Subject: Driven wheel for a small classroom robot

We supply drive parts to a large maker of teaching kits, and our terms with them are talked over afresh every year. We therefore want a set that also fits other robots built around the common N20 pattern. Please design a micro gear motor with its wheel and a bracket to hold it. We need 200,000 sets a year.

Each robot has two sets and weighs up to 300 g, and half of that may rest on one wheel. It runs both ways, indoors, on clean and dry tabletops. The wheel is 34 mm across. At 6 V the robot should reach at least 0.2 m/s unloaded, with a nominal reduction of 100:1 (within 5%) and 0.087 N m at the wheel when it is held still. Our board feeds each motor over two wires from an H-bridge, allows 2.2 W at standstill and cuts the supply within seconds if a wheel is blocked.

These sizes are fixed:
- The body is 12 x 10 mm in section. In the middle of its front face is a boss 4 mm across and 0.7 mm high, with two M1.6 threads 9 mm apart on the long centre line.
- The shaft comes out through the boss: 3 mm (+0/-0.03), 2.5 mm over a flat, 10 mm long.
- The chassis deck is 12 mm above the floor. It has holes for two M2 screws, 18 mm apart on some chassis and 17 mm on others, and standard M2 nuts are used.

Behind the front face there is 30 mm, solder tabs included. The set may weigh 15 g without mounting screws. Our line must be able to fit wheel and bracket to the motor by hand, without glue or tools.

You make small pressed, turned and moulded parts. We know that your finest gear hob is module 0.3 and that your presses have no side punches.

**Design reasoning**

## What the wheel asks of the motor

Half of 300 g puts 1.5 N on one tyre. At 0.087 N m the rim could push with 0.087 / 0.017 = 5.1 N. That is over three times the load on it, so on a tabletop the tyre slips first. Full standstill torque comes only when the wheel is jammed, and then for seconds. I size the teeth for that case and rate the drive at a quarter of it, 0.022 N m.

At 0.2 m/s a 34 mm wheel turns at 112 rpm, so a reduction of up to 105:1 wants a rotor speed of 11,800 rpm. I choose 13,000.

## A hundred to one inside 12 x 10

The shaft must leave through the middle of the face, in line with the motor.

| Choice | Option | Result |
|---|---|---|
| Reduction | Three spur stages of 4.6:1 | A 46-tooth wheel at module 0.15 has a 3.5 mm tip radius and needs 4.2 mm between centres. In this outline its centre can lie only 2.9 mm off the axis. |
| | Four stages | See below: about 72:1 |
| | Planetary, three stages | Nine planets and three carriers, against six gears |
| | **Five spur stages** | 103.3:1 |
| Case | Closed moulding | The first wheel reaches 4.75 mm from the axis, which leaves 0.25 mm for wall and clearance |
| | **Three plates on two posts** | Fits, but the gears lie open |
| Holding | Angle on the front face | The wheel's hub starts 1 mm in front of that face, so there is no room for plate and screw heads |
| | **Saddle over the motor** | Uses the M2 holes and leaves the face free |

Four stages is the close call. At the same 3.6 mm centres, each of its pairs has 48 teeth. The motor pinion needs 12 teeth around a 1 mm shaft, which gives 36/12. The cluster on the output axis needs a 1.5 mm bore, so I give it an 18-tooth pinion, and that pair yields 30/18. With 38/10 in the other two, the total is 3 x 3.8 x 1.67 x 3.8 = 72.

The five pairs are 25/12, 32/11, 35/13, 30/18 and 38/10. The third cluster spins on the output shaft's thin inner end, so rotor, third cluster and output share one axis and two off-axis pins carry the second and fourth clusters past them. A further short pin carries the first cluster. The second cluster's long pinion passes a cut-away corner of the middle plate.

## Teeth too fine to hob

Module 0.15 is half of what the finest hob cuts. Each cluster is therefore moulded whole from steel powder, sintered and hardened, which also saves pressing a pinion to a wheel.

The last mesh is the worst loaded: 0.087 / 0.00285 = 30.5 N on a 1.6 mm face. With a form factor of 0.25, the root stress is 30.5 / (1.6 x 0.15 x 0.25) = 508 MPa at standstill, and a quarter of that at the rated torque. The output gear is hardened to 45 HRC for this, which gives about 1,400 MPa of tensile strength.

Such small teeth lose their overlap if the centres drift apart. The holes that place posts and pins are held within a 0.036 mm zone from each plate's middle hole, and the posts' tips pilot the front plate.

## A motor for two wires

An H-bridge with two wires suits a brushed motor. The rotor has three arms, each 1.7 mm wide in a stack of 17 x 0.35 = 5.95 mm. At 1.7 T an arm carries 1.7 x 5.95 x 1.7 = 17 µWb. Ferrite arcs are enough for that; I estimate that rare-earth magnets would only saturate the arms.

I estimate 3.9 mN m/A and 16.7 ohms:
- Standstill: 6 / 16.7 = 0.36 A, so 1.4 mN m and 2.16 W.
- Unloaded: 13,000 rpm induces 1,361 x 0.0039 = 5.3 V, and 0.04 A takes the remaining 0.7 V.
- At the wheel: 0.0014 x 103.3 x 0.6 = 0.087 N m, if five meshes pass on 60%.

The magnets are placed by ribs and dimples in the can. The presses can't strike these from the side, so the can is drawn smooth and then dented on a mandrel.

## An overhung wheel on a short shaft

The tyre's middle is 6.4 mm in front of the output bush's middle, and the inner bearing in the middle plate is 5.45 mm behind it. The floor load puts 1.5 x 11.85 / 5.45 = 3.3 N on the bush. A jammed wheel adds up to 22 N from the last gear and, if it is caught at the rim, 5.1 x 11.85 / 5.45 = 11 N from there, so 37 N at most. Over 2.97 x 1.6 mm this is about 8 MPa, which bronze bears. The inner bearing is pressed harder: (6.6 x 6.4 + 32.5 x 1.7) / 5.45 = 18 N on 1.47 x 0.4 mm of brass is 30 MPa at most, as the third cluster pushes the shaft the other way from the last gear. Its wear must be tested.

The wheel's D-bore has three crush ribs that bite 0.1 mm. With a moulded bore held to ±0.05 mm they always grip when new, and the flat carries the torque. ABS creeps, so the lasting grip needs a pull test.

The tyre's 26.6 mm bore is stretched over a 27.4 mm rim. Rubber keeps its volume, so a tyre moulded at 34 mm would grow to 34.6 mm there and lift the deck by 0.3 mm. I therefore mould it at 33.4 mm, which gives √(33.4² + 27.4² - 26.6²) = 34.0 mm on the rim.

The bracket's channel is 0.2 mm narrower than the motor, so it clips on. It is also 0.15 mm shallower, so the M2 screws clamp the motor on the deck. The floor load tilts the motor about the bracket's rear edge, 4.25 mm behind the screws: 1.5 x 27 / 4.25 = 9.5 N, shared by two screws. It also pulls on the two screws between gear case and motor, with 1.5 x 15.3 / 4.1 = 5.6 N together.

## Pieces at 200,000 sets

| Pieces | Material | Process and what it asks |
|---|---|---|
| Three plates | brass C260 | stamped from one 0.7 mm thickness, locating holes reamed |
| Posts; sleeves and rotor collar | brass C260; C360 | turned from bar |
| Clusters, output gear | 42CrMo4 | powder moulded, sintered, hardened |
| Motor pinion | 16MnCr5 | powder moulded, left soft for its press fit |
| Output shaft | stainless 420 | turned, knurled, flat milled, hardened |
| Rotor shaft, gear pins | stainless 420 | from wire |
| Pin spacer | stainless 304 | cut from tube |
| Output bush | phosphor bronze | turned |
| Can | steel DC01, zinc plated | deep drawn; rounded nose |
| Laminations | M270-35A | stamped, pegged together in the die |
| Terminals; brushes | brass C260, tinned; phosphor bronze, silvered | stamped |
| End cap; insulators | PA6-GF30; PA6 | injection moulded |
| Wheel, bracket | ABS | injection moulded, with draft |
| Tyre | natural rubber | moulded on a loose core |

Bought in: magnets, rotor bushes, commutator, varistor, washers, winding wire, slot liners and M1.4 screws.

There are no cables. The coil ends are hooked on the commutator's tangs and soldered, and the user solders two leads to the tabs.

## Order of assembly and service

1. Press the core on the rotor shaft, add insulators, liners, commutator and collar, and wind the coils.
2. Put the commutator between the brushes in the open, where both can be seen.
3. Fit bush and magnets in the can, slide in rotor and cap, crimp two tongues and magnetise.
4. Press on the pinion and screw the rear plate to the can.
5. Stack the clusters and the middle plate. A countersink centres the third cluster until the output shaft passes through it.
6. Add the output shaft with its gear, the spacer, sleeves and front plate, and tighten two screws.
7. Push on the wheel with its tyre, then the bracket.

With the wheel pulled off, two front screws open the gears for cleaning. The crimped motor is replaced whole.

## Check against the brief

| Target | Verdict |
|---|---|
| 0.2 m/s unloaded | Met by calculation: 126 rpm, 0.22 m/s |
| Both ways | Met: each coil is switched as its arm faces a magnet, which favours neither way |
| 100:1 within 5% | Met: 103.3 |
| 0.087 N m held still | To be tested: met if the meshes pass on 60%. If they pass on less, the coils need more turns of thicker wire |
| 2.2 W at standstill | To be tested: 2.16 W if the motor has the estimated 16.7 ohms, which is a thin margin. The limit is 16.4 ohms, and fine wire varies by more than that 2%, so the coils must get more turns, which cost speed but not torque |
| 34 mm wheel | Met by calculation: the tyre is moulded at 33.4 mm and gains 0.6 mm on the rim. A sample must still be measured there before release |
| 1.5 N on the wheel | Met in the motor: 3.3 N on the bush is 0.7 MPa, and about 3 N on each motor screw compares with some 100 N of clamp. Not shown for the bracket, with 5 N on each screw: its clamp relaxes, and must be tested after ageing |
| Face, boss and shaft sizes | Met except for the boss: the shaft is 2.97 to 2.98 mm, but the boss is 4.02 mm. That stays open: its free end must be turned down to 4 mm, unless you allow the excess |
| Deck at 12 mm, M2 at 17 or 18 mm | Screw holes met; height met by calculation: once the screws are tight the motor lies on the deck, 34 / 2 - 10 / 2 = 12 mm above the floor. It depends on the same tyre sample |
| 30 mm behind the face | Met: 26.5 mm |
| 15 g | Met: 13.3 g |
| Wheel and bracket by hand | To be tested: the wheel needs an estimated 60 N |
| Indoors, clean and dry | Met; the greased gears lie open and would collect lint elsewhere |
| 200,000 a year | Processes suit it; the denting mandrel still has to be tried |

Weak spots that remain: the teeth aren't meant for lasting stalls, so your board's cut-off matters. The M1.6 threads have only two turns in the 0.7 mm plate, and the motor screws 2.5 turns in the can, so both need a light, controlled torque: 0.03 N m for the motor screws, and for the M1.6 threads a value still to be found by stripping samples.

design.py (build123d, millimetres) builds the pieces and their assembly, and ends with product, the parts list, where each made piece names the folder of its shop programs. Its other words: bodies: what moves as one, the first standing still; joins: how the copies of a body hold; joints: a tree, each at 0 in the pose drawn; couples: gears, screws, belts and cables; rolls: how it runs on the floor; cables: drawn only; order: each copy with the way it comes from, and how far; show: about six seconds of the product at work; stands: false if it is held, hung or bolted down; mounted: what a wall, door or bench holds; along: threaded on before the wire is fixed; part_of: the larger machine; in_place: wound, tied or threaded where it sits; carries: the load of its use; yearly: how many are made in a year; spec: the ratings, loads, sizes and flows of such a product; drives: what moves each axis; tools: tool points with their payload; tolerances: datums, sizes and fits that matter, by piece. Part 1 of 2:

FILE: design.py
"""N20 gear motor, 100:1 at 6 V, with its saddle bracket and a 34 mm wheel.

Round pieces and plates are built along their own z, which becomes the product's x. Their own x is the
long way of the plates, and their own y the short way. Stations (..._x) count from the can's front face.
"""
from math import acos, asin, atan2, cos, degrees, pi, prod, radians, sin, sqrt, tan

from build123d import *


# Fits
press, pin_press, rotor_press = 0.02, 0.012, 0.01  # a bush, a gear pin and the rotor shaft are so much over their holes
knurl_press = 0.06  # the crests of the output shaft's knurl are so much over the gear's bore
play, pilot_play = 0.03, 0.02  # a running shaft, and a pilot, is so much under its hole
end_play, rotor_play = 0.1, 0.15  # at each end of a gear, and of the rotor
crush_ribs, crush, crush_w, crush_room = 3, 0.1, 0.2, 0.08  # a moulded bore grips by thin ribs: their bite, their width and the room between them
crush_band = 0.05  # such a bore, with its ribs, may be so much over or under its size
axle_zone = 0.036  # the axis of each hole that places a gear lies in a circle so wide
draft, wheel_draft = 0.5, 1

# Gear case
body_w, body_h = 12, 10
plate_t, plate_corner = 0.7, 0.8
box_l, rear_bay = 9, 2.55
middle_x = plate_t + rear_bay
bay_x = middle_x + plate_t
front_x = box_l - plate_t
front_bay = front_x - bay_x
post_at = [(3.8, 2.8), (-3.8, -2.8)]
post_d = 3
stem_hole = 2.35
pilot_hole, pilot_l, pilot_mouth = 2.1, 0.25, 1.8  # each post's tip enters the front plate, and is countersunk clear of the screw's head
nest_d = 2.1  # a countersink in the middle plate centres the third cluster until the output shaft passes through it
rivet_hole, rivet_head = 2, 2.7
mount_at, mount_d, mount_pitch = [(4.5, 0), (-4.5, 0)], 1.6, 0.35  # the N20's face mount: 2 x M1.6, 9 apart
motor_screw_at = [(4, 0), (-4, 0)]
cutaway_at, cutaway_r = (1.5, -0.4), 1.4  # the middle plate's open corner
nick_r, nick_depth = 0.6, 0.35  # marks the rear plate's upper edge
boss_d, boss_h = 4, 0.7  # the N20's front boss
bush_flange_d, bush_flange_t = 4.6, 0.2
lead_in = 0.1

# Countersunk cross-head micro screws, M1.4 x 0.3
thread_d, thread_pitch, tap_drill, screw_hole = 1.4, 0.3, 1.1, 1.6
head_d, cross_w, cross_slot, cross_depth = 2.5, 1.6, 0.35, 0.7
post_screw_l, motor_screw_l = 3, 1.6
post_thread_l, post_drill_l = 3.2, 4.2

# Gear train: five stages from the rotor to the output, 103.3:1
module, pressure_angle, backlash = 0.15, 20, 0.02  # the backlash comes off the wheels
pinion_z = [12, 11, 13, 18, 10]
wheel_z = [25, 32, 35, 30, 38]
shift = [0.3, 0.4, 0.3, 0, 0.42]  # plus on the pinion, minus on its wheel
centres = [module * (p + w) / 2 for p, w in zip(pinion_z, wheel_z)]
ratio = prod(wheel_z) / prod(pinion_z)
rotor_rpm, rotor_stall, gear_yield = 13000, 0.0014, 0.6  # at 6 V: unloaded speed, N m at 0.36 A, and what five meshes pass on
stall_torque = round(rotor_stall * ratio * gear_yield, 3)
pin_angle = -34
first_angle = pin_angle - degrees(acos((centres[0] ** 2 + centres[2] ** 2 - centres[1] ** 2) / (2 * centres[0] * centres[2])))


def polar(r, angle):
    return r * cos(radians(angle)), r * sin(radians(angle))


centre = (0, 0)
first_at, second_at, fourth_at = polar(centres[0], first_angle), polar(centres[2], pin_angle), polar(centres[3], pin_angle + 180)
axle_at = [centre, first_at, second_at, centre, fourth_at, centre]
pin_hole, thin_pin_hole, rotor_hole = 0.7, 0.6, 1  # the gear pins and the rotor shaft are pressed in these
pin_bore, thin_pin_bore = 0.75, 0.65  # the pins run or slide in these
pin_d, thin_pin_d, rotor_shaft_d = pin_hole + pin_press, thin_pin_hole + pin_press, rotor_hole + rotor_press
rotor_bore = rotor_shaft_d + play
tight_hole = 0.99  # the pinion and the collar hold by their fit alone, and are reamed under the rotor shaft's nominal size
tail_hole = 1.5  # for the output shaft's inner end
gear_bore = [tight_hole, pin_bore, pin_bore, tail_hole, thin_pin_bore, 2.2]
gear_hub_d = [None, 1.6, 1.6, 2.3, 1.4]  # the plain end behind each cluster's wheel
wheel_x = [0.9, 2.15, 4.15, 5.3, 6.4]
wheel_w = [0.7, 0.7, 0.8, 0.85, 1.6]
thrust_l = 0.1  # the output gear's seat stands so far out of it, and bears on the third cluster
gear_x = [wheel_x[0], plate_t + end_play, plate_t + end_play, bay_x - end_play, bay_x + end_play, wheel_x[4]]
gear_end = [1.85, middle_x - end_play, 5.5, wheel_x[4] - thrust_l, front_x - end_play, wheel_x[4] + wheel_w[4]]
spacer_d, spacer_bore = 1, 0.8  # stock capillary tube, clear of the output gear's tips
spacer_l = front_x - gear_end[2] - 2 * end_play

# Output shaft: the N20's 3 mm D-shaft, 2.5 over the flat, 10 long
shaft_hole, over_flat, shaft_out = 3, 2.5, 10
shaft_d, shaft_band = shaft_hole - play, 0.01
flat_x, flat_y = box_l + 1, over_flat - shaft_hole / 2
tail_lead = 0.15
tail_x = middle_x - tail_lead - end_play  # the tail's lead-in stays behind the middle plate
shaft_l = box_l + shaft_out - tail_x

# Motor can
can_l, can_corner, can_nose = 13.9, 1.2, 0.9
can_t = 0.5
rib_y, rib_x, rib_l, rib_r, rib_end_r, rib_depth = 2, -7, 4.7, 0.35, 0.3, 0.25
dimple_x, dimple_angle, dimple_r, dimple_depth = -1.5, 43, 0.5, 0.3
key_w, key_l, key_r = 1.6, 1.5, 0.35
key_step_l, key_step_h = 0.7, 0.25  # the tip of the cap's key lies lower than the can's flat
tongue_w, tongue_l, slit_w, tongue_bend = 1.2, 1.45, 0.55, 0.15
burr_d, burr_h = 1.9, 0.25  # collars for the motor screws, of the metal that their tapping holes push out: 2.5 turns of thread in all
magnet_l, magnet_edge, air_gap, glue_gap = 8.8, 2.4, 0.2, 0.03
magnet_x = dimple_x - sqrt(dimple_r ** 2 - (dimple_r - dimple_depth + glue_gap) ** 2)  # against the dimples
nose_flange_d, nose_flange_t = 4.8, 0.4

# End cap, terminals and brushes
motor_l = 15
cap_t = motor_l - can_l
cap_boss_d, cap_boss_h, cap_hole, cap_edge = 5, 1.2, 2, 0.2
cap_wall, spigot_l, ledge = 0.8, 1.9, 1
cap_notch_w, cap_notch_y = 2.2, 4.6
mark_at, mark_d, mark_depth = [(3.5, 2.7), (-3.5, -2.7)], 1.9, 0.4  # round recesses beside the tabs
rear_bush_d, rear_bush_l, seat_depth = 3, 1.2, 1.55
tab_pitch, tab_w, tab_t, tab_l, tab_hole, tab_r = 7.3, 1.5, 0.3, 2.5, 0.8, 0.6
barb_w, barb_l = 0.2, 0.4
flag_w, flag_l = 2.8, 2
brush_t, brush_w, brush_bend, brush_root, brush_tip, brush_slit, brush_x = 0.06, 1, 0.3, 2.1, 0.9, 0.15, -13.15
peg_d, peg_h, peg_head, peg_head_h, peg_y = 0.4, 0.15, 0.55, 0.05, (-0.65, 0.25)  # the brush is riveted on two pegs
brush_free = 4  # degrees of preload, about 0.035 N on the commutator; free, the leaves stand 1.5 apart

# Rotor
rotor_d, arms, arm_w, rotor_hub_d, shoe_t, shoe_span, lamination_r = 8, 3, 1.7, 2.7, 0.55, 96, 0.2
lamination_t, laminations, stack_x = 0.35, 17, -3.15
stack_l = laminations * lamination_t
lock_r, lock_d, lock_h = 2.6, 0.7, 0.15  # a half-sheared peg on each arm locks a sheet to the next
core_hole, knurl_d, knurl_lead = 1.05, 1.1, 0.04  # the stack passes over the journal, and is tight on the shaft's knurl
insulator_t, skirt_t, skirt_l, skirt_gap = 0.6, 0.2, 0.8, 0.015  # skirts in the slots clock each insulator, and hold the wire off the steel
liner_t, liner_l = 0.1, 4.2  # film lines each slot between the skirts
leg_from, leg_to, leg_w, leg_l = 1.1, 1.55, 0.6, 0.3  # the commutator's three legs enter notches in the insulator, and set its timing
coil_from, coil_t, coil_end_t, coil_span, coil_wire = 1.2, 1.3, 1, 118, 0.07  # 240 turns, 0.08 over the enamel, take four fifths of this room
lining = skirt_gap + skirt_t
coil_to = rotor_d / 2 - shoe_t - lining
commutator_d, segment_t, segment_span, commutator_base_d, commutator_base_t = 2, 0.15, 110, 3.2, 0.3
cone_d, cone_l = 1.25, 0.55  # the commutator's nose spreads the brushes as it goes between them
tang_x, tang_w, tang_r = -11.2, 0.5, 2.9
tang_lead = 30  # of a segment over its tang: each coil is switched as its arm faces a magnet
rotor_angle = 15  # where the first arm rests
lead_r, lead_angle, lead_hook = 2.2, 25, 0.2  # where a coil's wire leaves it, and how far in from a tang's tip it is hooked
varistor_d, varistor_bore, ring_d, ring_t = 5, 3.4, 3, 0.45
collar_d, washer_d, washer_t, cap_washer_bore = 2, 1.9, 0.15, 1.1
collar_gap = 0.5  # the collar is pressed to a gauged length from the commutator's nose; this gap takes up the stack's tolerance
rotor_l = 17.5
rotor_x = gear_end[0] - rotor_l
collar_x = stack_x + insulator_t + collar_gap
collar_end = -can_t - nose_flange_t - rotor_play - washer_t
commutator_x = stack_x - stack_l - insulator_t
rear_bush_x = -can_l - seat_depth + rear_bush_l
commutator_end = rear_bush_x + washer_t + rotor_play
segment_l = tang_x - commutator_end - cone_l

# Wheel and tyre
tyre_d, tyre_w, tyre_x, crown_r, shoulder_r, bead_r = 34, 6.5, 15.3, 9, 0.5, 0.9
ribs, rib_round, groove_w, groove_root, groove_depth = 72, 0.9, 1.3, 0.2, 0.35
rim_d, rim_w, rim_r = 27.4, 6, 0.3
rim_t, web_t, ridge_w, ridge_h, stretch = 1.1, 2.2, 2.4, 0.6, 0.8
tread_t = 1.7  # over the hollow inside the tyre
moulded_d = 33.4  # the tyre's outside as moulded; the rim stretches it to tyre_d, as rubber keeps its volume
hub_d, hub_l, hub_r = 7, 9, 0.4
stiffener_w, stiffener_h = 1.2, 2  # behind each spoke
spokes, spoke_w, spoke_angle = 3, 2.4, 144
window_d, window_r, window_hub_d, window_hub_r = 21.5, 2, 8, 0.5
pad_circle, pad_d, pad_depth = 22.4, 2.8, 0.1  # ejector pads

# Bracket
bracket_l, bracket_w, bracket_wall, bracket_r, bracket_x = 11.5, 25, 1.2, 1.5, -0.2
saddle_w = 13.9  # M2 nuts 18 apart drop down past it
bracket_grip, bracket_gap = 0.2, 0.15  # narrower and shallower than the can, so that it clamps
ear_w, ear_t, ear_fillet = 8.5, 3, 0.8
bolt_pitch, close_pitch, slot_w, nut_af, nut_depth = 18, 17, 2.4, 4.2, 1.7  # for M2 screws and ISO 4032 M2 nuts, at either pitch
nut_window_w = 2.9  # at the close pitch a nut reaches into the wall
channel_h = body_h - bracket_gap

axis_z = tyre_d / 2
LOW = (Align.CENTER, Align.CENTER, Align.MIN)
HIGH = (Align.CENTER, Align.CENTER, Align.MAX)


# Shared outlines and features

def tip_d(teeth, moved):
    return module * (teeth + 2 + 2 * moved)


def gear_outline(teeth, moved, thinned=0):
    """Involute teeth with rounded roots, the first on +x."""
    alpha = radians(pressure_angle)
    base, tip = module * teeth / 2 * cos(alpha), tip_d(teeth, moved) / 2
    root = tip - 2.25 * module
    foot = max(base, root + 0.25 * module)
    thick = module * (pi / 2 + 2 * moved * tan(alpha)) - thinned

    def half(r):
        roll = acos(base / r)
        return degrees(thick / (module * teeth) + tan(alpha) - alpha - tan(roll) + roll)

    flank, pitch = [foot + (tip - foot) * k / 4 for k in (0, 0.5, 1.5, 2.75, 4)], 360 / teeth
    with BuildSketch() as outline:
        with BuildLine():
            for a in (k * pitch for k in range(teeth)):
                Spline([polar(r, a - half(r)) for r in flank])
                ThreePointArc(polar(tip, a - half(tip)), polar(tip, a), polar(tip, a + half(tip)))
                Spline([polar(r, a + half(r)) for r in reversed(flank)])
                ThreePointArc(polar(foot, a + half(foot)), polar(root, a + pitch / 2), polar(foot, a + pitch - half(foot)))
        make_face()
    return outline.sketch


def can_outline(inset=0):
    """The motor's section: two arcs and two flats."""
    with BuildSketch() as outline:
        Circle(body_w / 2 - inset)
        Rectangle(2 * body_w, body_h - 2 * inset, mode=Mode.INTERSECT)
        fillet([v for v in outline.vertices() if abs(v.Y) > 1], can_corner - inset)
    return outline.sketch


def ribbed_bore(d, bite):
    """A moulded bore whose crush ribs grip a shaft of that diameter; one rib is on -y."""
    with BuildSketch() as outline:
        Circle((d + crush_room) / 2)
        with PolarLocations(d / 2, crush_ribs, start_angle=-90):
            Rectangle(d / 2, crush_w, mode=Mode.SUBTRACT)
        Circle((d - bite) / 2)
    return outline.sketch


def sector(inner, outer, span):
    """A part of a ring, about +x."""
    with BuildSketch() as outline:
        with BuildLine():
            for r in (inner, outer):
                CenterArc((0, 0), r, -span / 2, span)
            for a in (-span / 2, span / 2):
                Line(polar(inner, a), polar(outer, a))
        make_face()
    return outline.sketch


def circles(part, d, z):
    """The round edges of that diameter at that height."""
    return [e for e in part.edges().filter_by(GeomType.CIRCLE) if abs(e.radius - d / 2) < 1e-4 and abs(e.arc_center.Z - z) < 1e-4]


def tube(outer, bore, length):
    with BuildPart() as part:
        Cylinder(outer / 2, length, align=LOW)
        Hole(bore / 2)
    return part.part


def pin(d, length):
    with BuildPart() as part:
        Cylinder(d / 2, length, align=LOW)
        chamfer(part.edges().filter_by(GeomType.CIRCLE), lead_in / 2)
    return part.part


def flanged_bush(bore, flange_d, flange_t, length):
    """Its boss is pressed into a 4 mm hole, up to the flange's face at z = 0."""
    with BuildPart() as part:
        Cylinder((boss_d + press) / 2, length, align=LOW)
        Cylinder(flange_d / 2, flange_t, align=HIGH)
        Hole(bore / 2)
        chamfer(circles(part, boss_d + press, length), lead_in)
    return part.part


# Gear case

def plate_outline():
    with BuildSketch() as outline:
        RectangleRounded(body_w, body_h, plate_corner)
    return outline.sketch


def make_rear_plate():
    with BuildPart() as part:
        with BuildSketch():
            add(plate_outline())
            with Locations((0, body_h / 2 + nick_r - nick_depth)):
                Circle(nick_r, mode=Mode.SUBTRACT)
        extrude(amount=plate_t)
        Hole((boss_d + press + play) / 2)
        with Locations(first_at, second_at):
            Hole(pin_hole / 2)
        with Locations(Plane.XY.offset(plate_t)), Locations(*motor_screw_at):
            CounterSinkHole(screw_hole / 2, head_d / 2, counter_sink_angle=90)
        with Locations(*[Pos(*p) * Rot(180, 0, 0) for p in post_at]):
            CounterSinkHole(rivet_hole / 2, rivet_head / 2, counter_sink_angle=90)
    return part.part


def make_middle_plate():
    with BuildPart() as part:
        with BuildSketch() as outline:
            add(plate_outline())
            with Locations(cutaway_at):
                Rectangle(body_w, body_h, align=(Align.MIN, Align.MAX), mode=Mode.SUBTRACT)
            fillet(outline.vertices().sort_by_distance((*cutaway_at, 0))[0], cutaway_r)
            for corner in ((body_w / 2, cutaway_at[1], 0), (cutaway_at[0], -body_h / 2, 0)):
                fillet(outline.vertices().sort_by_distance(corner)[0], plate_corner)
        extrude(amount=plate_t)
        with Locations(Plane.XY.offset(plate_t)):
            CounterSinkHole(tail_hole / 2, nest_d / 2, counter_sink_angle=90)
        with Locations(first_at):
            Hole(pin_bore / 2)
        with Locations(fourth_at):
            Hole(thin_pin_hole / 2)
        with Locations(*post_at):
            Hole(stem_hole / 2)
    return part.part


def make_front_plate():
    with BuildPart() as part:
        extrude(plate_outline(), amount=plate_t)
        Hole(boss_d / 2)
        with Locations(second_at):
            Hole(pin_bore / 2)
        with Locations(fourth_at):
            Hole(thin_pin_bore / 2)
        with Locations(*mount_at):
            Hole(mount_d / 2)
        with Locations(Plane.XY.offset(plate_t)), Locations(*post_at):
            CounterSinkHole(pilot_hole / 2, head_d / 2, counter_sink_angle=90)
    return part.part


stem_d = stem_hole - play
stem_end = front_x - lead_in  # short of the front plate, so that the screw clamps the sleeve
pilot_d, post_end, taper_l = pilot_hole - pilot_play, front_x + pilot_l, 2 * lead_in
flare_h = (rivet_head - rivet_hole) / 2
rivet_stock = 0.15  # the length that goes into the rivet head


def make_post(flared=True):
    """Its tail is riveted flush into the rear plate; its stem carries the middle plate and the sleeve, and its tip places the front plate."""
    tail = 0 if flared else -rivet_stock
    with BuildPart() as part:
        for d, z0, z1 in ((rivet_hole - play, tail, plate_t), (post_d, plate_t, middle_x), (stem_d, middle_x, stem_end - taper_l), (pilot_d, stem_end, post_end)):
            with Locations((0, 0, z0)):
                Cylinder(d / 2, z1 - z0, align=LOW)
        with Locations((0, 0, stem_end)):
            Cone(stem_d / 2, pilot_d / 2, taper_l, align=HIGH)
        chamfer(circles(part, pilot_d, post_end), lead_in / 2)
        if flared:
            Cone(rivet_head / 2, rivet_hole / 2, flare_h, align=LOW)
        with Locations((0, 0, post_end)):
            Cylinder(thread_d / 2, post_thread_l, align=HIGH, mode=Mode.SUBTRACT)
            Cylinder(tap_drill / 2, post_drill_l, align=HIGH, mode=Mode.SUBTRACT)
        chamfer(circles(part, thread_d, post_end), (pilot_mouth - thread_d) / 2)
    return part.part


def make_post_sleeve():
    return tube(post_d, stem_hole, front_bay)


def make_output_bush():
    return flanged_bush(shaft_hole, bush_flange_d, bush_flange_t, plate_t + boss_h)


def make_first_pin():
    return pin(pin_d, bay_x)


def make_second_pin():
    return pin(pin_d, box_l)


def make_fourth_pin():
    return pin(thin_pin_d, box_l - middle_x)


def make_pin_spacer():
    return tube(spacer_d, spacer_bore, spacer_l)


def micro_screw(length):
    """The head's top is at z = 0."""
    with BuildPart() as part:
        Cylinder(thread_d / 2, length, align=HIGH)
        chamfer(circles(part, thread_d, -length), thread_pitch / 2)
        Cone(thread_d / 2, head_d / 2, (head_d - thread_d) / 2, align=HIGH)
        for side in (Plane.XZ, Plane.YZ):
            with BuildSketch(side):
                Polygon((-cross_w / 2, 0), (-cross_slot / 2, -cross_depth), (cross_slot / 2, -cross_depth), (cross_w / 2, 0), align=None)
            extrude(amount=cross_slot / 2, both=True, mode=Mode.SUBTRACT)
    return part.part


def make_post_screw():
    return micro_screw(post_screw_l)


def make_motor_screw():
    return micro_screw(motor_screw_l)


# Gears and output shaft

def make_motor_pinion():
    with BuildPart() as part:
        extrude(gear_outline(pinion_z[0], shift[0]), amount=gear_end[0] - gear_x[0])
        Hole(gear_bore[0] / 2)
        chamfer(circles(part, gear_bore[0], 0), lead_in / 2)
    return part.part


def cluster(k, nested=False):
    """Hub, the wheel of one stage and the pinion of the next. A nested hub is a cone for the middle plate's countersink."""
    # One moulded steel piece in place of a hobbed pair, as module 0.15 is half the finest hob's
    hub_length, length = wheel_x[k - 1] - gear_x[k], gear_end[k] - gear_x[k]
    with BuildPart() as part:
        if nested:
            Cone(gear_hub_d[k] / 2 - hub_length, gear_hub_d[k] / 2, hub_length, align=LOW)
        else:
            Cylinder(gear_hub_d[k] / 2, hub_length, align=LOW)
        with BuildSketch(Plane.XY.offset(hub_length)):
            add(gear_outline(wheel_z[k - 1], -shift[k - 1], backlash))
        extrude(amount=wheel_w[k - 1])
        with BuildSketch(Plane.XY.offset(hub_length + wheel_w[k - 1])):
            add(gear_outline(pinion_z[k], shift[k]))
        extrude(amount=length - hub_length - wheel_w[k - 1])
        Hole(gear_bore[k] / 2)
        if nested:
            chamfer(circles(part, gear_bore[k], length), lead_in)
    return part.part


def make_first_cluster():
    return cluster(1)


def make_second_cluster():
    return cluster(2)


def make_third_cluster():
    return cluster(3, nested=True)


def make_fourth_cluster():
    return cluster(4)


def make_output_gear():
    with BuildPart() as part:
        extrude(gear_outline(wheel_z[4], -shift[4], backlash), amount=wheel_w[4])
        Hole(gear_bore[5] / 2)
        chamfer(circles(part, gear_bore[5], wheel_w[4]), lead_in)
    return part.part


tail_d, tail_l = tail_hole - play, gear_end[3] - tail_x
gear_seat_d = gear_bore[5] + knurl_press
journal_z = gear_end[5] - tail_x


def make_output_shaft():
    # The gear's seat has a full-depth straight knurl, ground to size over its narrow crests, which bed into the softer gear; it is drawn as a plain round
    with BuildPart() as part:
        for d, z0, z1 in ((tail_d, 0, tail_l), (gear_seat_d, tail_l, journal_z), (shaft_d, journal_z, shaft_l)):
            with Locations((0, 0, z0)):
                Cylinder(d / 2, z1 - z0, align=LOW)
        chamfer(circles(part, tail_d, 0), tail_lead)
        chamfer(circles(part, gear_seat_d, tail_l) + circles(part, shaft_d, shaft_l), lead_in)
        with Locations((0, flat_y, flat_x - tail_x)):
            Box(shaft_d, shaft_d, shaft_out, align=(Align.CENTER, Align.MIN, Align.MIN), mode=Mode.SUBTRACT)
    return part.part


# Motor: can, magnets, cap

def can_form(inset, length):
    """The drawn shape's outside, or with the wall as inset its inside."""
    with BuildPart() as part:
        with BuildSketch(Plane.XY.offset(-inset)):
            add(can_outline(inset))
        extrude(amount=inset - length)
        fillet(part.edges().group_by(Axis.Z)[-1], can_nose - inset)
    return part.part


def dents(inset):
    """Ribs and dimples that place the magnets: the hollows outside, or with the wall as inset what stands up inside."""
    with BuildPart() as part:
        with Locations((0, 0, rib_x)), GridLocations(2 * rib_y, body_h + 2 * (rib_r - rib_depth - inset), 2, 2):
            Cylinder(rib_r, rib_l)
        fillet(part.edges().filter_by(GeomType.CIRCLE), rib_end_r)
        with Locations((0, 0, dimple_x)), GridLocations(*polar(body_w + 2 * (dimple_r - dimple_depth - inset), dimple_angle), 2, 2):
            Sphere(dimple_r)
    return part.part


def key_outline(inset=0):
    """The notch in the can's rim, or with an inset the cap's key in it. It stands on y = 0 and flares there."""
    with BuildSketch() as outline:
        Rectangle(key_w - 2 * inset, key_l - inset, align=(Align.CENTER, Align.MIN))
        Rectangle(key_w + 3 * key_r, key_r, align=(Align.CENTER, Align.MAX))
        fillet([v for v in outline.vertices() if abs(v.X) < key_w / 2 + key_r], key_r)
    return outline.sketch


def slit_outline():
    """The two slits beside a tongue; y = 0 is the can's rim."""
    with BuildSketch() as outline:
        with GridLocations(tongue_w + slit_w, 0, 2, 1):
            RectangleRounded(slit_w, 2 * tongue_l, slit_w / 3)
    return outline.sketch


tongue_root = ledge + tongue_bend + lead_in / 2 - can_l


def tongue():
    """The tongue on +x, bent in over the cap's ledge."""
    inner_r, lip = body_w / 2 - can_t, ledge - can_l
    reach = ledge + 2 * tongue_bend - pi / 2 * (tongue_bend + can_t / 2)
    span = 2 * degrees(asin(tongue_w / body_w))
    with BuildPart() as part:
        with BuildSketch(Plane.XZ.rotated((0, 0, -span / 2))) as section:
            Polygon((inner_r, tongue_root), (inner_r, lip), (inner_r - reach, lip), (inner_r - reach, lip - can_t), (body_w / 2, lip - can_t), (body_w / 2, tongue_root), align=None)
            fillet(section.vertices().sort_by_distance((inner_r, lip, 0))[0], tongue_bend)
            fillet(section.vertices().sort_by_distance((body_w / 2, lip - can_t, 0))[0], tongue_bend + can_t)
        revolve(axis=Axis.Z, revolution_arc=span)
    return part.part


def make_can(dented=True, crimped=True):
    """It is drawn smooth, and dented on a mandrel while it is empty; only the two tongues are crimped once the cap is in."""
    with BuildPart() as room:
        add(can_form(can_t, motor_l))
        with Locations((0, 0, -can_t)), Locations(*motor_screw_at):
            Cylinder(burr_d / 2, burr_h, align=HIGH, mode=Mode.SUBTRACT)
        if dented:
            add(dents(can_t), mode=Mode.SUBTRACT)
    with BuildPart() as part:
        add(can_form(0, can_l))
        add(room.part, mode=Mode.SUBTRACT)
        Hole(boss_d / 2)
        with Locations(*motor_screw_at):
            Hole(thread_d / 2)
        with BuildSketch(Plane.XZ.shift_origin((0, 0, -can_l))):
            add(key_outline())
        extrude(amount=-body_h, mode=Mode.SUBTRACT)
        with BuildSketch(Plane.YZ.shift_origin((0, 0, -can_l))):
            add(slit_outline())
            if crimped:
                with Locations((0, tongue_root + can_l)):
                    Rectangle(tongue_w + slit_w, tongue_l, align=(Align.CENTER, Align.MAX))
        extrude(amount=body_w, both=True, mode=Mode.SUBTRACT)
        if dented:
            add(dents(0), mode=Mode.SUBTRACT)
        if crimped:
            with PolarLocations(0, 2):
                add(tongue())
    return part.part


def make_magnet():
    with BuildPart() as part:
        with BuildSketch():
            add(can_outline(can_t + glue_gap))
            Circle(rotor_d / 2 + air_gap, mode=Mode.SUBTRACT)
            with Locations((magnet_edge, 0)):
                Rectangle(body_w, body_w, align=(Align.MIN, Align.CENTER), mode=Mode.INTERSECT)
        extrude(amount=-magnet_l)
    return part.part


def make_front_rotor_bush():
    return flanged_bush(rotor_bore, nose_flange_d, nose_flange_t, can_t + boss_h)


def make_rear_rotor_bush():
    with BuildPart() as part:
        add(tube(rear_bush_d, rotor_bore, rear_bush_l))
        chamfer(circles(part, rear_bush_d, 0), lead_in)
    return part.part


cap_room = tab_pitch + tab_t


def make_end_cap():
    """z = 0 is the face that meets the can's rim."""
    with BuildPart() as part:
        extrude(can_outline(), amount=-cap_t)
        fillet(part.edges().group_by(Axis.Z)[0], cap_edge)
        extrude(can_outline(can_t + play / 2), amount=spigot_l)
        with BuildSketch(Plane.XZ.offset(-body_h / 2)):
            add(key_outline(play))
        extrude(amount=2 * can_t)
        with Locations((0, body_h / 2, key_l - key_step_l)):
            Box(key_w, 2 * key_step_h, key_step_l, align=LOW, mode=Mode.SUBTRACT)
        with Locations((0, 0, -cap_t)):
            Cylinder(cap_boss_d / 2, cap_boss_h, align=HIGH)
        fillet(circles(part, cap_boss_d, -cap_t), cap_edge)
        chamfer(part.edges().group_by(Axis.Z)[-1], 2 * lead_in)
        fillet(part.edges().group_by(Axis.Z)[0], cap_edge)
        with BuildSketch():
            RectangleRounded(cap_room, body_h - 2 * (can_t + play + cap_wall), 2 * cap_wall + can_t)
        extrude(amount=spigot_l, mode=Mode.SUBTRACT)
        with Locations((0, 0, ledge)), PolarLocations(cap_notch_y, 2):
            Box(body_w, cap_notch_w, ledge + cap_t, align=(Align.MIN, Align.CENTER, Align.MAX), mode=Mode.SUBTRACT)
        extrude(ribbed_bore(rear_bush_d, crush), amount=-seat_depth, mode=Mode.SUBTRACT)
        Hole(cap_hole / 2)
        with PolarLocations(tab_pitch / 2, 2):
            Box(tab_t, tab_w, cap_t, align=HIGH, mode=Mode.SUBTRACT)
        with Locations((0, 0, -cap_t)), Locations(*mark_at):
            Cylinder(mark_d / 2, mark_depth, align=LOW, mode=Mode.SUBTRACT)
    return part.part


def terminal_corners(staked):
    """The terminal's outline, from the tab's end to the flag's and back; x = 0 is the shoulder on the cap's floor."""
    w = tab_w / 2
    barb = [(-cap_t - 2 * barb_l, w), (-cap_t - 1.5 * barb_l, w - barb_w), (-cap_t, w + barb_w), (-cap_t, w)]
    half = [(-cap_t - tab_l, w), *(barb if staked else []), (0, w), (0, flag_w / 2), (flag_l, flag_w / 2)]
    return [(x, -y) for x, y in half] + half[::-1]


tab_hole_x = tab_w / 2 - cap_t - tab_l
peg_at = [(can_l + brush_x + brush_w / 2, y) for y in peg_y]


def make_terminal(staked=True):
    with BuildPart() as part:
        with BuildSketch() as outline:
            Polygon(*terminal_corners(staked), align=None)
            fillet(outline.vertices().group_by(Axis.X)[0], tab_r)
            fillet(outline.vertices().group_by(Axis.X)[-1], tab_t / 2)
        extrude(amount=tab_t)
        with Locations((tab_hole_x, 0)):
            Hole(tab_hole / 2)
        with Locations(*peg_at):
            Cylinder(peg_d / 2, peg_h, align=LOW, mode=Mode.SUBTRACT)
            with Locations((0, 0, tab_t)):
                Cylinder(peg_d / 2, brush_t if staked else peg_h, align=LOW)
            if staked:
                with Locations((0, 0, tab_t + brush_t)):
                    Cylinder(peg_head / 2, peg_head_h, align=LOW)
    return part.part


brush_reach = (tab_pitch - tab_t) / 2 + brush_tip
brush_holes = [(y - commutator_d / 2, 0) for y in peg_y]


def make_brush():
    """Its root lies on z = 0, on the terminal; the forked leaf stands up from it, with its working face at x = 0."""
    with BuildPart() as part:
        with BuildSketch(Plane.XZ) as side:
            Polygon((-brush_root, 0), (brush_t, 0), (brush_t, brush_reach), (0, brush_reach), (0, brush_t), (-brush_root, brush_t), align=None)
            fillet(side.vertices().sort_by_distance((0, brush_t, 0))[0], brush_bend)
            fillet(side.vertices().sort_by_distance((brush_t, 0, 0))[0], brush_bend + brush_t)
        extrude(amount=brush_w / 2, both=True)
        with BuildSketch(Plane.YZ):
            with Locations((0, brush_reach)):
                SlotOverall(brush_reach, brush_slit, rotation=90)
        extrude(amount=brush_t, mode=Mode.SUBTRACT)
        with Locations(*brush_holes):
            Hole((peg_d + play) / 2)
    return part.part


# Motor: rotor

knurl_z = stack_x - stack_l - rotor_x


def make_rotor_shaft():
    # The stack's seat has a straight knurl; it is drawn as a plain round over the crests
    with BuildPart() as part:
        add(pin(rotor_shaft_d, rotor_l))
        with Locations((0, 0, knurl_z)):
            Cylinder(knurl_d / 2, stack_l, align=LOW)
        chamfer(circles(part, knurl_d, knurl_z + stack_l), knurl_lead)
    return part.part


def lamination_outline(grown=0, rounded=True):
    """The core's section; grown, it stands so much further into the slots."""
    with BuildSketch() as outline:
        Circle(rotor_hub_d / 2 + grown)
        with PolarLocations(0, arms):
            Rectangle((rotor_d - shoe_t) / 2, arm_w + 2 * grown, align=(Align.MIN, Align.CENTER))
            add(sector(rotor_d / 2 - shoe_t - grown, rotor_d / 2, shoe_span))
        if rounded:
            fillet([v for v in outline.vertices() if Vector(v).length > rotor_hub_d], lamination_r)
    return outline.sketch


def make_lamination():
    with BuildPart() as part:
        extrude(lamination_outline(), amount=lamination_t)
        Hole(core_hole / 2)
        with PolarLocations(lock_r, arms):
            Cylinder(lock_d / 2, lock_h, align=LOW, mode=Mode.SUBTRACT)
            with Locations((0, 0, lamination_t)):
                Cylinder(lock_d / 2, lock_h, align=LOW)
    return part.part


def make_insulator():
    """An end plate on z = 0, with a cheek at the end of each arm; below it, three thin skirts reach into the slots."""
    with BuildPart() as part:
        with BuildSketch():
            add(lamination_outline(lining, rounded=False))
            Circle(coil_to + insulator_t, mode=Mode.INTERSECT)
        extrude(amount=insulator_t)
        with BuildSketch(), PolarLocations(0, arms):
            add(sector(coil_to, coil_to + insulator_t, shoe_span))
        extrude(amount=insulator_t + coil_end_t)
        with BuildSketch():
            add(lamination_outline(lining, rounded=False))
            Circle(coil_to + skirt_t, mode=Mode.INTERSECT)
            add(lamination_outline(skirt_gap), mode=Mode.SUBTRACT)
        extrude(amount=-skirt_l)
        Hole(knurl_d / 2)
        with PolarLocations(lock_r, arms):
            Cylinder((lock_d + lead_in) / 2, lock_h + play, align=LOW, mode=Mode.SUBTRACT)
        with Locations((0, 0, insulator_t)), PolarLocations(leg_from, arms, start_angle=180 / arms):
            Box(leg_to, leg_w + play, leg_l + play, align=(Align.MIN, Align.CENTER, Align.MAX), mode=Mode.SUBTRACT)
    return part.part


def make_slot_liner():
    """It lies in the slot on -x, and springs out under the shoes; z = 0 is the middle of the stack."""
    with BuildPart() as part:
        with BuildSketch():
            add(lamination_outline(liner_t))
            Circle(rotor_d / 2 - shoe_t, mode=Mode.INTERSECT)
            add(lamination_outline(), mode=Mode.SUBTRACT)
            add(sector(core_hole / 2, rotor_d / 2, 360 / arms), rotation=180, mode=Mode.INTERSECT)
        extrude(amount=liner_l / 2, both=True)
    return part.part


def make_coil():
    """Wound round the lined arm on +x, up to the middle of each slot; z = 0 is the middle of the stack."""
    window_w, window_l = arm_w + 2 * lining, stack_l + 2 * insulator_t
    with BuildPart() as part:
        with BuildSketch(Plane.YZ.offset(coil_from)):
            RectangleRounded(window_w + 2 * coil_t, window_l + 2 * coil_end_t, coil_end_t)
            Rectangle(window_w, window_l, mode=Mode.SUBTRACT)
        extrude(amount=rotor_d / 2)
        extrude(sector(coil_from, coil_to, coil_span), amount=window_l, both=True, mode=Mode.INTERSECT)
    return part.part


def make_rotor_collar():
    return tube(collar_d, tight_hole, collar_end - collar_x)


def make_thrust_washer():
    return tube(washer_d, rotor_hole, washer_t)


def make_cap_washer():
    return tube(rear_bush_d, cap_washer_bore, washer_t)


def make_commutator_core():
    """z = 0 is the face that the tangs lie on; a leg stands over each tang, the first on +x."""
    neck_l = commutator_x - tang_x
    with BuildPart() as part:
        Cylinder(collar_d / 2, neck_l, align=LOW)
        Cylinder(commutator_base_d / 2, commutator_base_t, align=LOW)
        with PolarLocations(leg_to, arms):
            Box(leg_to, leg_w, neck_l, align=(Align.MAX, Align.CENTER, Align.MIN))
            Box(leg_to - leg_from - play, leg_w, neck_l + leg_l, align=(Align.MAX, Align.CENTER, Align.MIN))
        Cylinder(commutator_d / 2 - segment_t, segment_l, align=HIGH)
        with Locations((0, 0, -segment_l)):
            Cone(cone_d / 2, commutator_d / 2, cone_l, align=HIGH)
        Hole(rotor_hole / 2)
    return part.part


def make_commutator_segment():
    """Its tang points to +x."""
    with BuildPart() as part:
        with BuildSketch():
            add(sector(commutator_d / 2 - segment_t, commutator_d / 2, segment_span), rotation=tang_lead)
        extrude(amount=-segment_l)
        with Locations((commutator_d / 2 - segment_t, 0)):
            Box(tang_r - commutator_d / 2 + segment_t, tang_w, segment_t, align=(Align.MIN, Align.CENTER, Align.MAX))
    return part.part


def make_commutator_ring():
    return tube(ring_d, commutator_d, ring_t)


def make_varistor():
    return tube(varistor_d, varistor_bore, ring_t)


# Wheel, tyre and bracket

def tread_groove():
    """The room between two rounded ribs on +x; it follows the crown from shoulder to shoulder."""
    crest, sweep = moulded_d / 2, 2 * degrees(asin(tyre_w / 2 / (crown_r - 1)))
    crown = Axis((crest - crown_r, 0, 0), (0, 1, 0))
    with BuildSketch() as section:
        with BuildLine():
            for side in (1, -1):
                RadiusArc((crest - groove_depth, side * groove_root / 2), (crest, side * groove_w / 2), -side * rib_round)
            Line((crest - groove_depth, -groove_root / 2), (crest - groove_depth, groove_root / 2))
            Polyline((crest, -groove_w / 2), (crest + 1, -groove_w / 2), (crest + 1, groove_w / 2), (crest, groove_w / 2))
        make_face()
    with BuildPart() as groove:
        revolve(section.face().rotate(crown, -sweep / 2), axis=crown, revolution_arc=sweep)
    return groove.part


def make_tyre():
    """z = 0 is its middle plane. It is drawn as moulded, before it is stretched over the rim."""
    r, bore = moulded_d / 2, (rim_d - stretch) / 2
    with BuildPart() as part:
        with BuildSketch(Plane.XZ) as section:
            with Locations((r - crown_r, 0)):
                Circle(crown_r)
            with Locations((bore, 0)):
                Rectangle(r, tyre_w, align=(Align.MIN, Align.CENTER), mode=Mode.INTERSECT)
            fillet([v for v in section.vertices() if v.X > bore + 1 and abs(v.Y) > 1], shoulder_r)
            fillet(section.vertices().group_by(Axis.X)[0], bead_r)
            with Locations((bore, 0)):
                RectangleRounded(2 * (r - tread_t - bore), ridge_w, ridge_w / 3, mode=Mode.SUBTRACT)
        revolve(axis=Axis.Z)
        with PolarLocations(0, ribs):
            add(tread_groove(), mode=Mode.SUBTRACT)
    return part.part


hub_z = flat_x - tyre_x
face_z = -rim_w / 2
hub_bore, mouth_l = shaft_d + crush_room, 4 * lead_in


def window_outline():
    with BuildSketch() as outline:
        Circle(window_d / 2)
        Circle(window_hub_d / 2, mode=Mode.SUBTRACT)
        with PolarLocations(0, spokes):
            Rectangle(window_d, spoke_w, align=(Align.MIN, Align.CENTER), mode=Mode.SUBTRACT)
        fillet([v for v in outline.vertices() if Vector(v).length > hub_d], window_r)
        fillet([v for v in outline.vertices() if Vector(v).length < hub_d], window_hub_r)
    return outline.sketch


def make_wheel():
    """z = 0 is the rim's middle plane; the hub's long boss points to -z, toward the gearbox."""
    lean, r, back = tan(radians(wheel_draft)), rim_d / 2, face_z + web_t
    with BuildPart() as part:
        with BuildSketch(Plane.XZ) as section:
            Polygon((0, hub_z), (hub_d / 2, hub_z), (hub_d / 2 + lean * (face_z - hub_z), face_z), (r + lean * face_z, face_z),
                    (r, 0), (r + lean * face_z, -face_z), (r - rim_t, -face_z), (r - rim_t - lean * rim_w, back),
                    (hub_d / 2 + lean * (hub_z + hub_l - back), back), (hub_d / 2, hub_z + hub_l), (0, hub_z + hub_l), align=None)
            for corner, radius in (((hub_d / 2, hub_z), hub_r), ((hub_d / 2, hub_z + hub_l), hub_r), ((r, face_z), rim_r), ((r, -face_z), rim_r),
                                   ((r - rim_t, back), hub_r), ((hub_d / 2, back), hub_r), ((hub_d / 2, face_z), hub_r)):
                fillet(section.vertices().sort_by_distance((*corner, 0))[0], radius)
            with Locations((r, 0)):
                RectangleRounded(2 * ridge_h, ridge_w, rim_r)
        revolve(axis=Axis.Z)
        with BuildSketch(Plane.XY.offset(face_z)):
            add(window_outline())
        extrude(amount=web_t + hub_r, mode=Mode.SUBTRACT)
        with BuildSketch(Plane.XY.offset(back)):
            with PolarLocations(hub_d / 2 - hub_r, spokes):
                Rectangle(r - rim_t / 2 - hub_d / 2 + hub_r, stiffener_w, align=(Align.MIN, Align.CENTER))
        extrude(amount=stiffener_h, taper=wheel_draft)
        with Locations((0, 0, face_z)), PolarLocations(pad_circle / 2, spokes):
            Cylinder(pad_d / 2, pad_depth, align=LOW, mode=Mode.SUBTRACT)
        with BuildSketch(Plane.XY.offset(hub_z)):  # for the 3 mm D-shaft
            add(ribbed_bore(shaft_d, crush))
            with Locations((0, flat_y)):
                Rectangle(hub_d, hub_d, align=(Align.CENTER, Align.MIN), mode=Mode.SUBTRACT)
        extrude(amount=hub_l, mode=Mode.SUBTRACT)
        with Locations((0, 0, hub_z)):
            Cone((hub_bore + mouth_l) / 2, (hub_bore - mouth_l) / 2, mouth_l, align=LOW, mode=Mode.SUBTRACT)
    return part.part


ear_x = (ear_w - bracket_l) / 2


def bracket_room():
    """The channel for the 12 x 10 can, and the screw slots and nut windows that open into it."""
    half, lean = (body_w - bracket_grip) / 2, tan(radians(draft)) * channel_h / 2
    with BuildPart() as part:
        with Locations((ear_x, 0)):
            Box(nut_window_w, bracket_w, ear_t, align=LOW)
        add(saddle(), mode=Mode.INTERSECT)
        with BuildSketch(Plane.YZ) as channel:
            Polygon((-half - lean, 0), (half + lean, 0), (half - lean, channel_h), (lean - half, channel_h), align=None)
            fillet(channel.vertices().group_by(Axis.Y)[-1], bracket_r - bracket_wall)
        extrude(amount=bracket_l, both=True)
        with BuildSketch():
            with Locations((ear_x, 0)):
                SlotCenterToCenter(bolt_pitch, slot_w, rotation=90)
        extrude(amount=ear_t)
    return part.part


def saddle():
    with BuildPart() as part:
        with BuildSketch():
            Rectangle(bracket_l, saddle_w)
        extrude(amount=channel_h + bracket_wall, taper=draft)
        fillet(part.edges().group_by(Axis.Z)[-1].filter_by(Axis.X), bracket_r)
    return part.part


def nut_pocket():
    """A hexagon on +y, drawn out from the close pitch to the wide one."""
    corner = nut_af / 2 / cos(radians(30))
    outer, inner = ([polar(corner, a) for a in range(start, start + 181, 60)] for start in (0, 180))
    with BuildSketch() as outline:
        Polygon(*[(x, y + bolt_pitch / 2) for x, y in outer], *[(x, y + close_pitch / 2) for x, y in inner], align=None)
    return outline.sketch


def make_bracket():
    """It stands on z = 0, with the motor's axis along x."""
    with BuildPart() as ears:
        with BuildSketch():
            with Locations((ear_x, 0)):
                SlotOverall(bracket_w, ear_w, rotation=90)
        extrude(amount=ear_t + ear_fillet, taper=draft)
        with BuildSketch(Plane.YZ):
            with Locations((0, ear_t + bracket_l / 2)), GridLocations(saddle_w + bracket_l - lead_in, 0, 2, 1):
                RectangleRounded(bracket_l, bracket_l, ear_fillet)
        extrude(amount=bracket_l, both=True, mode=Mode.SUBTRACT)
        with BuildSketch(Plane.XY.offset(ear_t - nut_depth)):
            with Locations((ear_x, 0)), PolarLocations(0, 2):
                add(nut_pocket())
        extrude(amount=ear_t, mode=Mode.SUBTRACT)
    with BuildPart() as part:
        add([saddle(), ears.part])
        add(bracket_room(), mode=Mode.SUBTRACT)
    return part.part


# Places

def on_axis(x, at=centre, turn=0):
    """A piece's place: its z along the motor's axis at station x, turned about it."""
    return Plane((0, 0, axis_z), x_dir=(0, 1, 0), z_dir=(1, 0, 0)).location * Pos(*at, x) * Rot(0, 0, turn)


def point(x, at=centre):
    return [x, at[0], axis_z + at[1]]


def gear_place(k):
    """Each gear is turned so that its gaps take the teeth of the pinion before it."""
    turn = 0
    for stage in range(k):
        (y0, z0), (y1, z1) = axle_at[stage], axle_at[stage + 1]
        line = degrees(atan2(z1 - z0, y1 - y0))
        turn = line + 180 - (180 - (line - turn) * pinion_z[stage]) / wheel_z[stage]
    return on_axis(gear_x[k], axle_at[k], turn)

sides = (0, 180)
arm_angles = [rotor_angle + 360 / arms * k for k in range(arms)]
tang_angles = [a + 180 / arms for a in arm_angles]

if __name__ == "__main__":
    post, sleeve, post_screw, motor_screw = make_post(), make_post_sleeve(), make_post_screw(), make_motor_screw()
    magnet, terminal, brush = make_magnet(), make_terminal(), make_brush()
    lamination, insulator, liner = make_lamination(), make_insulator(), make_slot_liner()
    coil, segment = make_coil(), make_commutator_segment()
    assembly = Compound(children=[
        Location((bracket_x - bracket_l / 2, 0, axis_z + body_h / 2 - channel_h)) * make_bracket(),  # Bracket-1
        on_axis(0) * make_can(),  # Can-1
        *[on_axis(magnet_x, turn=a) * magnet for a in sides],  # Magnet
        on_axis(-can_t) * make_front_rotor_bush(),  # Front rotor bush-1
        on_axis(-can_l) * make_end_cap(),  # End cap-1
        on_axis(-can_l - seat_depth) * make_rear_rotor_bush(),  # Rear rotor bush-1
        on_axis(rear_bush_x) * make_cap_washer(),  # Cap washer-1
        *[on_axis(-can_l, turn=a) * Pos(cap_room / 2, 0, 0) * Rot(0, -90, 0) * terminal for a in sides],  # Terminal
        *[on_axis(brush_x + brush_w / 2, turn=a) * Plane((cap_room / 2 - tab_t, commutator_d / 2, 0), x_dir=(0, 1, 0), z_dir=(-1, 0, 0)).location * brush for a in sides],  # Brush
        on_axis(rotor_x) * make_rotor_shaft(),  # Rotor shaft-1
        *[on_axis(stack_x - (k + 1) * lamination_t, turn=arm_angles[0]) * lamination for k in range(laminations)],  # Lamination
        on_axis(stack_x, turn=arm_angles[0]) * insulator,  # Insulator-1
        on_axis(stack_x - stack_l, turn=arm_angles[0]) * Rot(180, 0, 0) * insulator,  # Insulator-2
        *[on_axis(stack_x - stack_l / 2, turn=a) * liner for a in arm_angles],  # Slot liner
        *[on_axis(stack_x - stack_l / 2, turn=a) * coil for a in arm_angles],  # Coil
        on_axis(collar_x) * make_rotor_collar(),  # Rotor collar-1
        on_axis(collar_end) * make_thrust_washer(),  # Thrust washer-1
        on_axis(tang_x, turn=tang_angles[0]) * make_commutator_core(),  # Commutator core-1
        *[on_axis(tang_x, turn=a) * segment for a in tang_angles],  # Commutator segment
        on_axis(tang_x - segment_t - ring_t) * make_commutator_ring(),  # Commutator ring-1
        on_axis(tang_x - segment_t - ring_t) * make_varistor(),  # Varistor-1
        gear_place(0) * make_motor_pinion(),  # Motor pinion-1
        on_axis(0) * make_rear_plate(),  # Rear plate-1
        on_axis(middle_x) * make_middle_plate(),  # Middle plate-1
        on_axis(front_x) * make_front_plate(),  # Front plate-1
        *[on_axis(0, at) * post for at in post_at],  # Post
        *[on_axis(bay_x, at) * sleeve for at in post_at],  # Post sleeve
        *[on_axis(box_l, at) * post_screw for at in post_at],  # Post screw
        *[on_axis(plate_t, at) * motor_screw for at in motor_screw_at],  # Motor screw
        on_axis(front_x) * make_output_bush(),  # Output bush-1
        on_axis(0, first_at) * make_first_pin(),  # First pin-1
        on_axis(0, second_at) * make_second_pin(),  # Second pin-1
        on_axis(middle_x, fourth_at) * make_fourth_pin(),  # Fourth pin-1
        on_axis(gear_end[2] + end_play, second_at) * make_pin_spacer(),  # Pin spacer-1
        gear_place(1) * make_first_cluster(),  # First cluster-1
        gear_place(2) * make_second_cluster(),  # Second cluster-1
        gear_place(3) * make_third_cluster(),  # Third cluster-1
        gear_place(4) * make_fourth_cluster(),  # Fourth cluster-1
        gear_place(5) * make_output_gear(),  # Output gear-1
        on_axis(tail_x, turn=spoke_angle) * make_output_shaft(),  # Output shaft-1
        on_axis(tyre_x, turn=spoke_angle) * make_wheel(),  # Wheel-1
        on_axis(tyre_x) * make_tyre(),  # Tyre-1
    ])


def made(name, material, finish, **more):
    return {name: {"folder": name.lower().replace(" ", "_"), "material": material, "finish": finish, **more}}


def bought(name, what, material, finish, grams, **more):
    return {name: {"bought": what, "material": material, "finish": finish, "grams": grams, **more}}


def copies(name, count):
    return [f"{name}-{k + 1}" for k in range(count)]


def male(length):
    return [{"male": True, "d": thread_d, "pitch": thread_pitch, "from": [0, 0, (thread_d - head_d) / 2], "to": [0, 0, -length]}]


def hinge(name, x, at, on="frame"):
    return {"name": name, "type": "hinge", "on": on, "moves": name, "at": point(x, at), "axis": [1, 0, 0]}


def put(*names, way=1, travel=25):
    return {"put": list(names), "from": [way, 0, 0], "travel": travel}


def placed_holes(*axles):
    """A gear plate lies on its back, its middle hole centres it and a post clocks it; the holes for posts and pins are placed from these."""
    middle, clocking, *holes = [[*at, plate_t / 2] for at in (centre, *post_at, *axles)]
    return {"datums": [[0, body_h / 2 - 1, 0], middle, clocking], "features": [{"at": at, "position": axle_zone} for at in (clocking, *holes)]}


def crush_seat(d, z):
    """The band of a ribbed bore lies evenly about its size, so that the ribs always bite."""
    return {"features": [{"at": [(d + crush_room) / 2, 0, z], "size": [-crush_band, crush_band]}]}


def coil_leads(arm):
    """A coil's start goes to the tang in the slot beside it; its end goes round the commutator's neck to the tang opposite."""
    coil_x, neck_x, hook_r = commutator_x - coil_end_t, (commutator_x - coil_end_t + tang_x) / 2, tang_r - lead_hook

    def station(x, r, angle, heading=None):
        return ["rotor", point(x, polar(r, arm + angle)), [-1, 0, 0] if heading is None else [0, *polar(1, arm + heading)]]

    start = [station(coil_x, lead_r, -lead_angle), station(tang_x, hook_r, -180 / arms)]
    end = [station(coil_x, lead_r, lead_angle), *[station(neck_x, lead_r, a, a + 90) for a in (180 / arms, 360 / arms)], station(tang_x, hook_r, 180)]
    return [{"d": coil_wire, "finish": "copper", "through": way} for way in (start, end)]


gears = ["Motor pinion", "First cluster", "Second cluster", "Third cluster", "Fourth cluster", "Output gear"]
axles = ["rotor", "first cluster", "second cluster", "third cluster", "fourth cluster", "wheel"]
stack = copies("Lamination", laminations)
commutator = ["Commutator core-1", *copies("Commutator segment", arms), "Commutator ring-1"]
commutator_name = "three-segment micro commutator, 2 mm, silver-alloy clad, with nose cone and legs, for a 1 mm shaft"
gear_steel, pinion_steel, pin_steel = "alloy steel 42CrMo4", "case-hardening steel 16MnCr5", "stainless steel 420"
on_journal = [0, -shaft_d / 2, box_l - tail_x]

product = {
    "name": "N20 micro gear motor, 6 V 100:1, with bracket and 34 mm wheel",
    "yearly": 200000,
    "pieces": {
        **made("Tyre", "rubber NR", "black rubber"),
        **made("Wheel", "ABS", "black plastic"),
        **made("Bracket", "ABS", "white plastic", flexible=True),
        **made("Rear plate", "brass C260", "brass"),
        **made("Middle plate", "brass C260", "brass"),
        **made("Front plate", "brass C260", "brass"),
        **made("Post", "brass C260", "brass", set=True),
        **made("Post sleeve", "brass C360", "brass"),
        **made("Output bush", "phosphor bronze", "bronze"),
        **made("Output shaft", pin_steel, "stainless steel"),
        **made("First pin", pin_steel, "steel"),
        **made("Second pin", pin_steel, "steel"),
        **made("Fourth pin", pin_steel, "steel"),
        **made("Pin spacer", "stainless steel 304", "stainless steel"),
        **made("Motor pinion", pinion_steel, "steel"),
        **{k: v for name in gears[1:] for k, v in made(name, gear_steel, "steel").items()},
        **made("Can", "steel DC01", "zinc steel", set=True),
        **made("End cap", "PA6-GF30", "black plastic"),
        **made("Terminal", "brass C260", "tin", set=True),
        # these are plated all over with hard silver
        **made("Brush", "phosphor bronze", "silver", flexible=True),
        **made("Rotor shaft", pin_steel, "steel"),
        **made("Lamination", "electrical steel M270-35A", "steel"),
        **made("Insulator", "PA6", "white plastic"),
        **made("Rotor collar", "brass C360", "brass"),
        **bought("Front rotor bush", "oil-impregnated sintered bronze flanged bush 4 x 1.6, sized for a 1 mm shaft", "sintered bronze", "bronze", 0.14),
        **bought("Rear rotor bush", "oil-impregnated sintered bronze bush 3 x 1.2, sized for a 1 mm shaft", "sintered bronze", "bronze", 0.05),
        **bought("Slot liner", "creased slot liner, polyester film 0.1", "PET", "white plastic", 0.005),
        **bought("Magnet", "sintered ferrite Y30BH arc magnet, radially oriented, 8.8 long", "ferrite", "dark grey", 0.54),
        **bought("Coil", "enamelled copper wire 0.07, 240 turns, 23 ohm, 6 V", "copper", "copper", 0.18),
        **bought("Commutator core", commutator_name, "PBT-GF30", "black plastic", 0.012),
        **bought("Commutator segment", commutator_name, "copper", "silver", 0.007),
        **bought("Commutator ring", commutator_name, "PBT-GF30", "#8a3b22 plastic", 0.003),
        **bought("Varistor", "ring varistor 5 x 3.4, three electrodes, 12 V", "ceramic", "dark grey", 0.02),
        **bought("Thrust washer", "polyslider thrust washer 1 x 1.9 x 0.15", "PA6", "black plastic", 0.001),
        **bought("Cap washer", "polyslider thrust washer 1.1 x 3 x 0.15", "PA6", "black plastic", 0.001),
        **bought("Post screw", "countersunk cross-head micro screw M1.4x3, low head 2.5 x 0.55, with locking patch", "steel", "nickel", 0.038, threads=male(post_screw_l)),
        **bought("Motor screw", "countersunk cross-head micro screw M1.4x1.6, low head 2.5 x 0.55, with locking patch", "steel", "nickel", 0.022, threads=male(motor_screw_l)),
    },
    "bodies": {
        "frame": ["Bracket-1", "Can-1"],
        "rotor": ["Rotor shaft-1", *stack, *copies("Insulator", 2), *copies("Slot liner", arms), *copies("Coil", arms),
                  "Rotor collar-1", "Thrust washer-1", *commutator, "Varistor-1", "Motor pinion-1"],
        **{axles[k]: [f"{gears[k]}-1"] for k in range(1, 5)},
        "wheel": ["Output shaft-1", "Output gear-1", "Wheel-1", "Tyre-1"],
    },
    "joins": [
        ["Bracket-1", "Can-1", "clamp"],  # it only clips on; in use the host's two M2 screws pull it down on the can
        ["Can-1", "End cap-1", "stake"],
        ["Front rotor bush-1", "Can-1", "press"],
        ["Rear rotor bush-1", "End cap-1", "press"],  # against a shoulder; only the three ribs are tight, and they crush
        ["Cap washer-1", "End cap-1", "press"],  # between the same ribs, on the bush
        *[[m, "Can-1", "glue"] for m in copies("Magnet", 2)],  # behind the ribs and against the dimples; magnetised once the motor is shut
        *[[t, "End cap-1", "stake"] for t in copies("Terminal", 2)],
        *[[t, b, "stake"] for b, t in zip(copies("Brush", 2), copies("Terminal", 2))],
        *[[c, "Rotor shaft-1", "press"] for c in (*stack, "Rotor collar-1", "Thrust washer-1", "Commutator core-1", "Motor pinion-1")],
        *[[c, i, "tie"] for c in copies("Coil", arms) for i in copies("Insulator", 2)],
        *[["Varistor-1", s, "solder"] for s in copies("Commutator segment", arms)],
        *[[p, "Rear plate-1", "stake"] for p in copies("Post", 2)],
        ["First pin-1", "Rear plate-1", "press"],
        ["Second pin-1", "Rear plate-1", "press"],
        ["Fourth pin-1", "Middle plate-1", "press"],
        ["Output bush-1", "Front plate-1", "press"],
        ["Output gear-1", "Output shaft-1", "press"],  # on the knurl, against the journal's shoulder
        ["Wheel-1", "Output shaft-1", "press"],  # by hand, about 60 N on crush ribs; the flat carries the torque
        ["Tyre-1", "Wheel-1", "press"],  # it is stretched over the ridge, and drawn unstretched
    ],
    "joints": [hinge("wheel", box_l, centre), hinge("rotor", 0, centre), *[hinge(axles[k], wheel_x[k - 1], axle_at[k]) for k in range(1, 5)]],
    # The rotor drives the wheel through greased teeth; the couples count back from the wheel, the axis that the host commands
    "couples": [{"follows": axles[k], "drive": axles[k + 1], "ratio": -wheel_z[k] / pinion_z[k], "between": [f"{gears[k]}-1", f"{gears[k + 1]}-1"]} for k in range(4, -1, -1)],
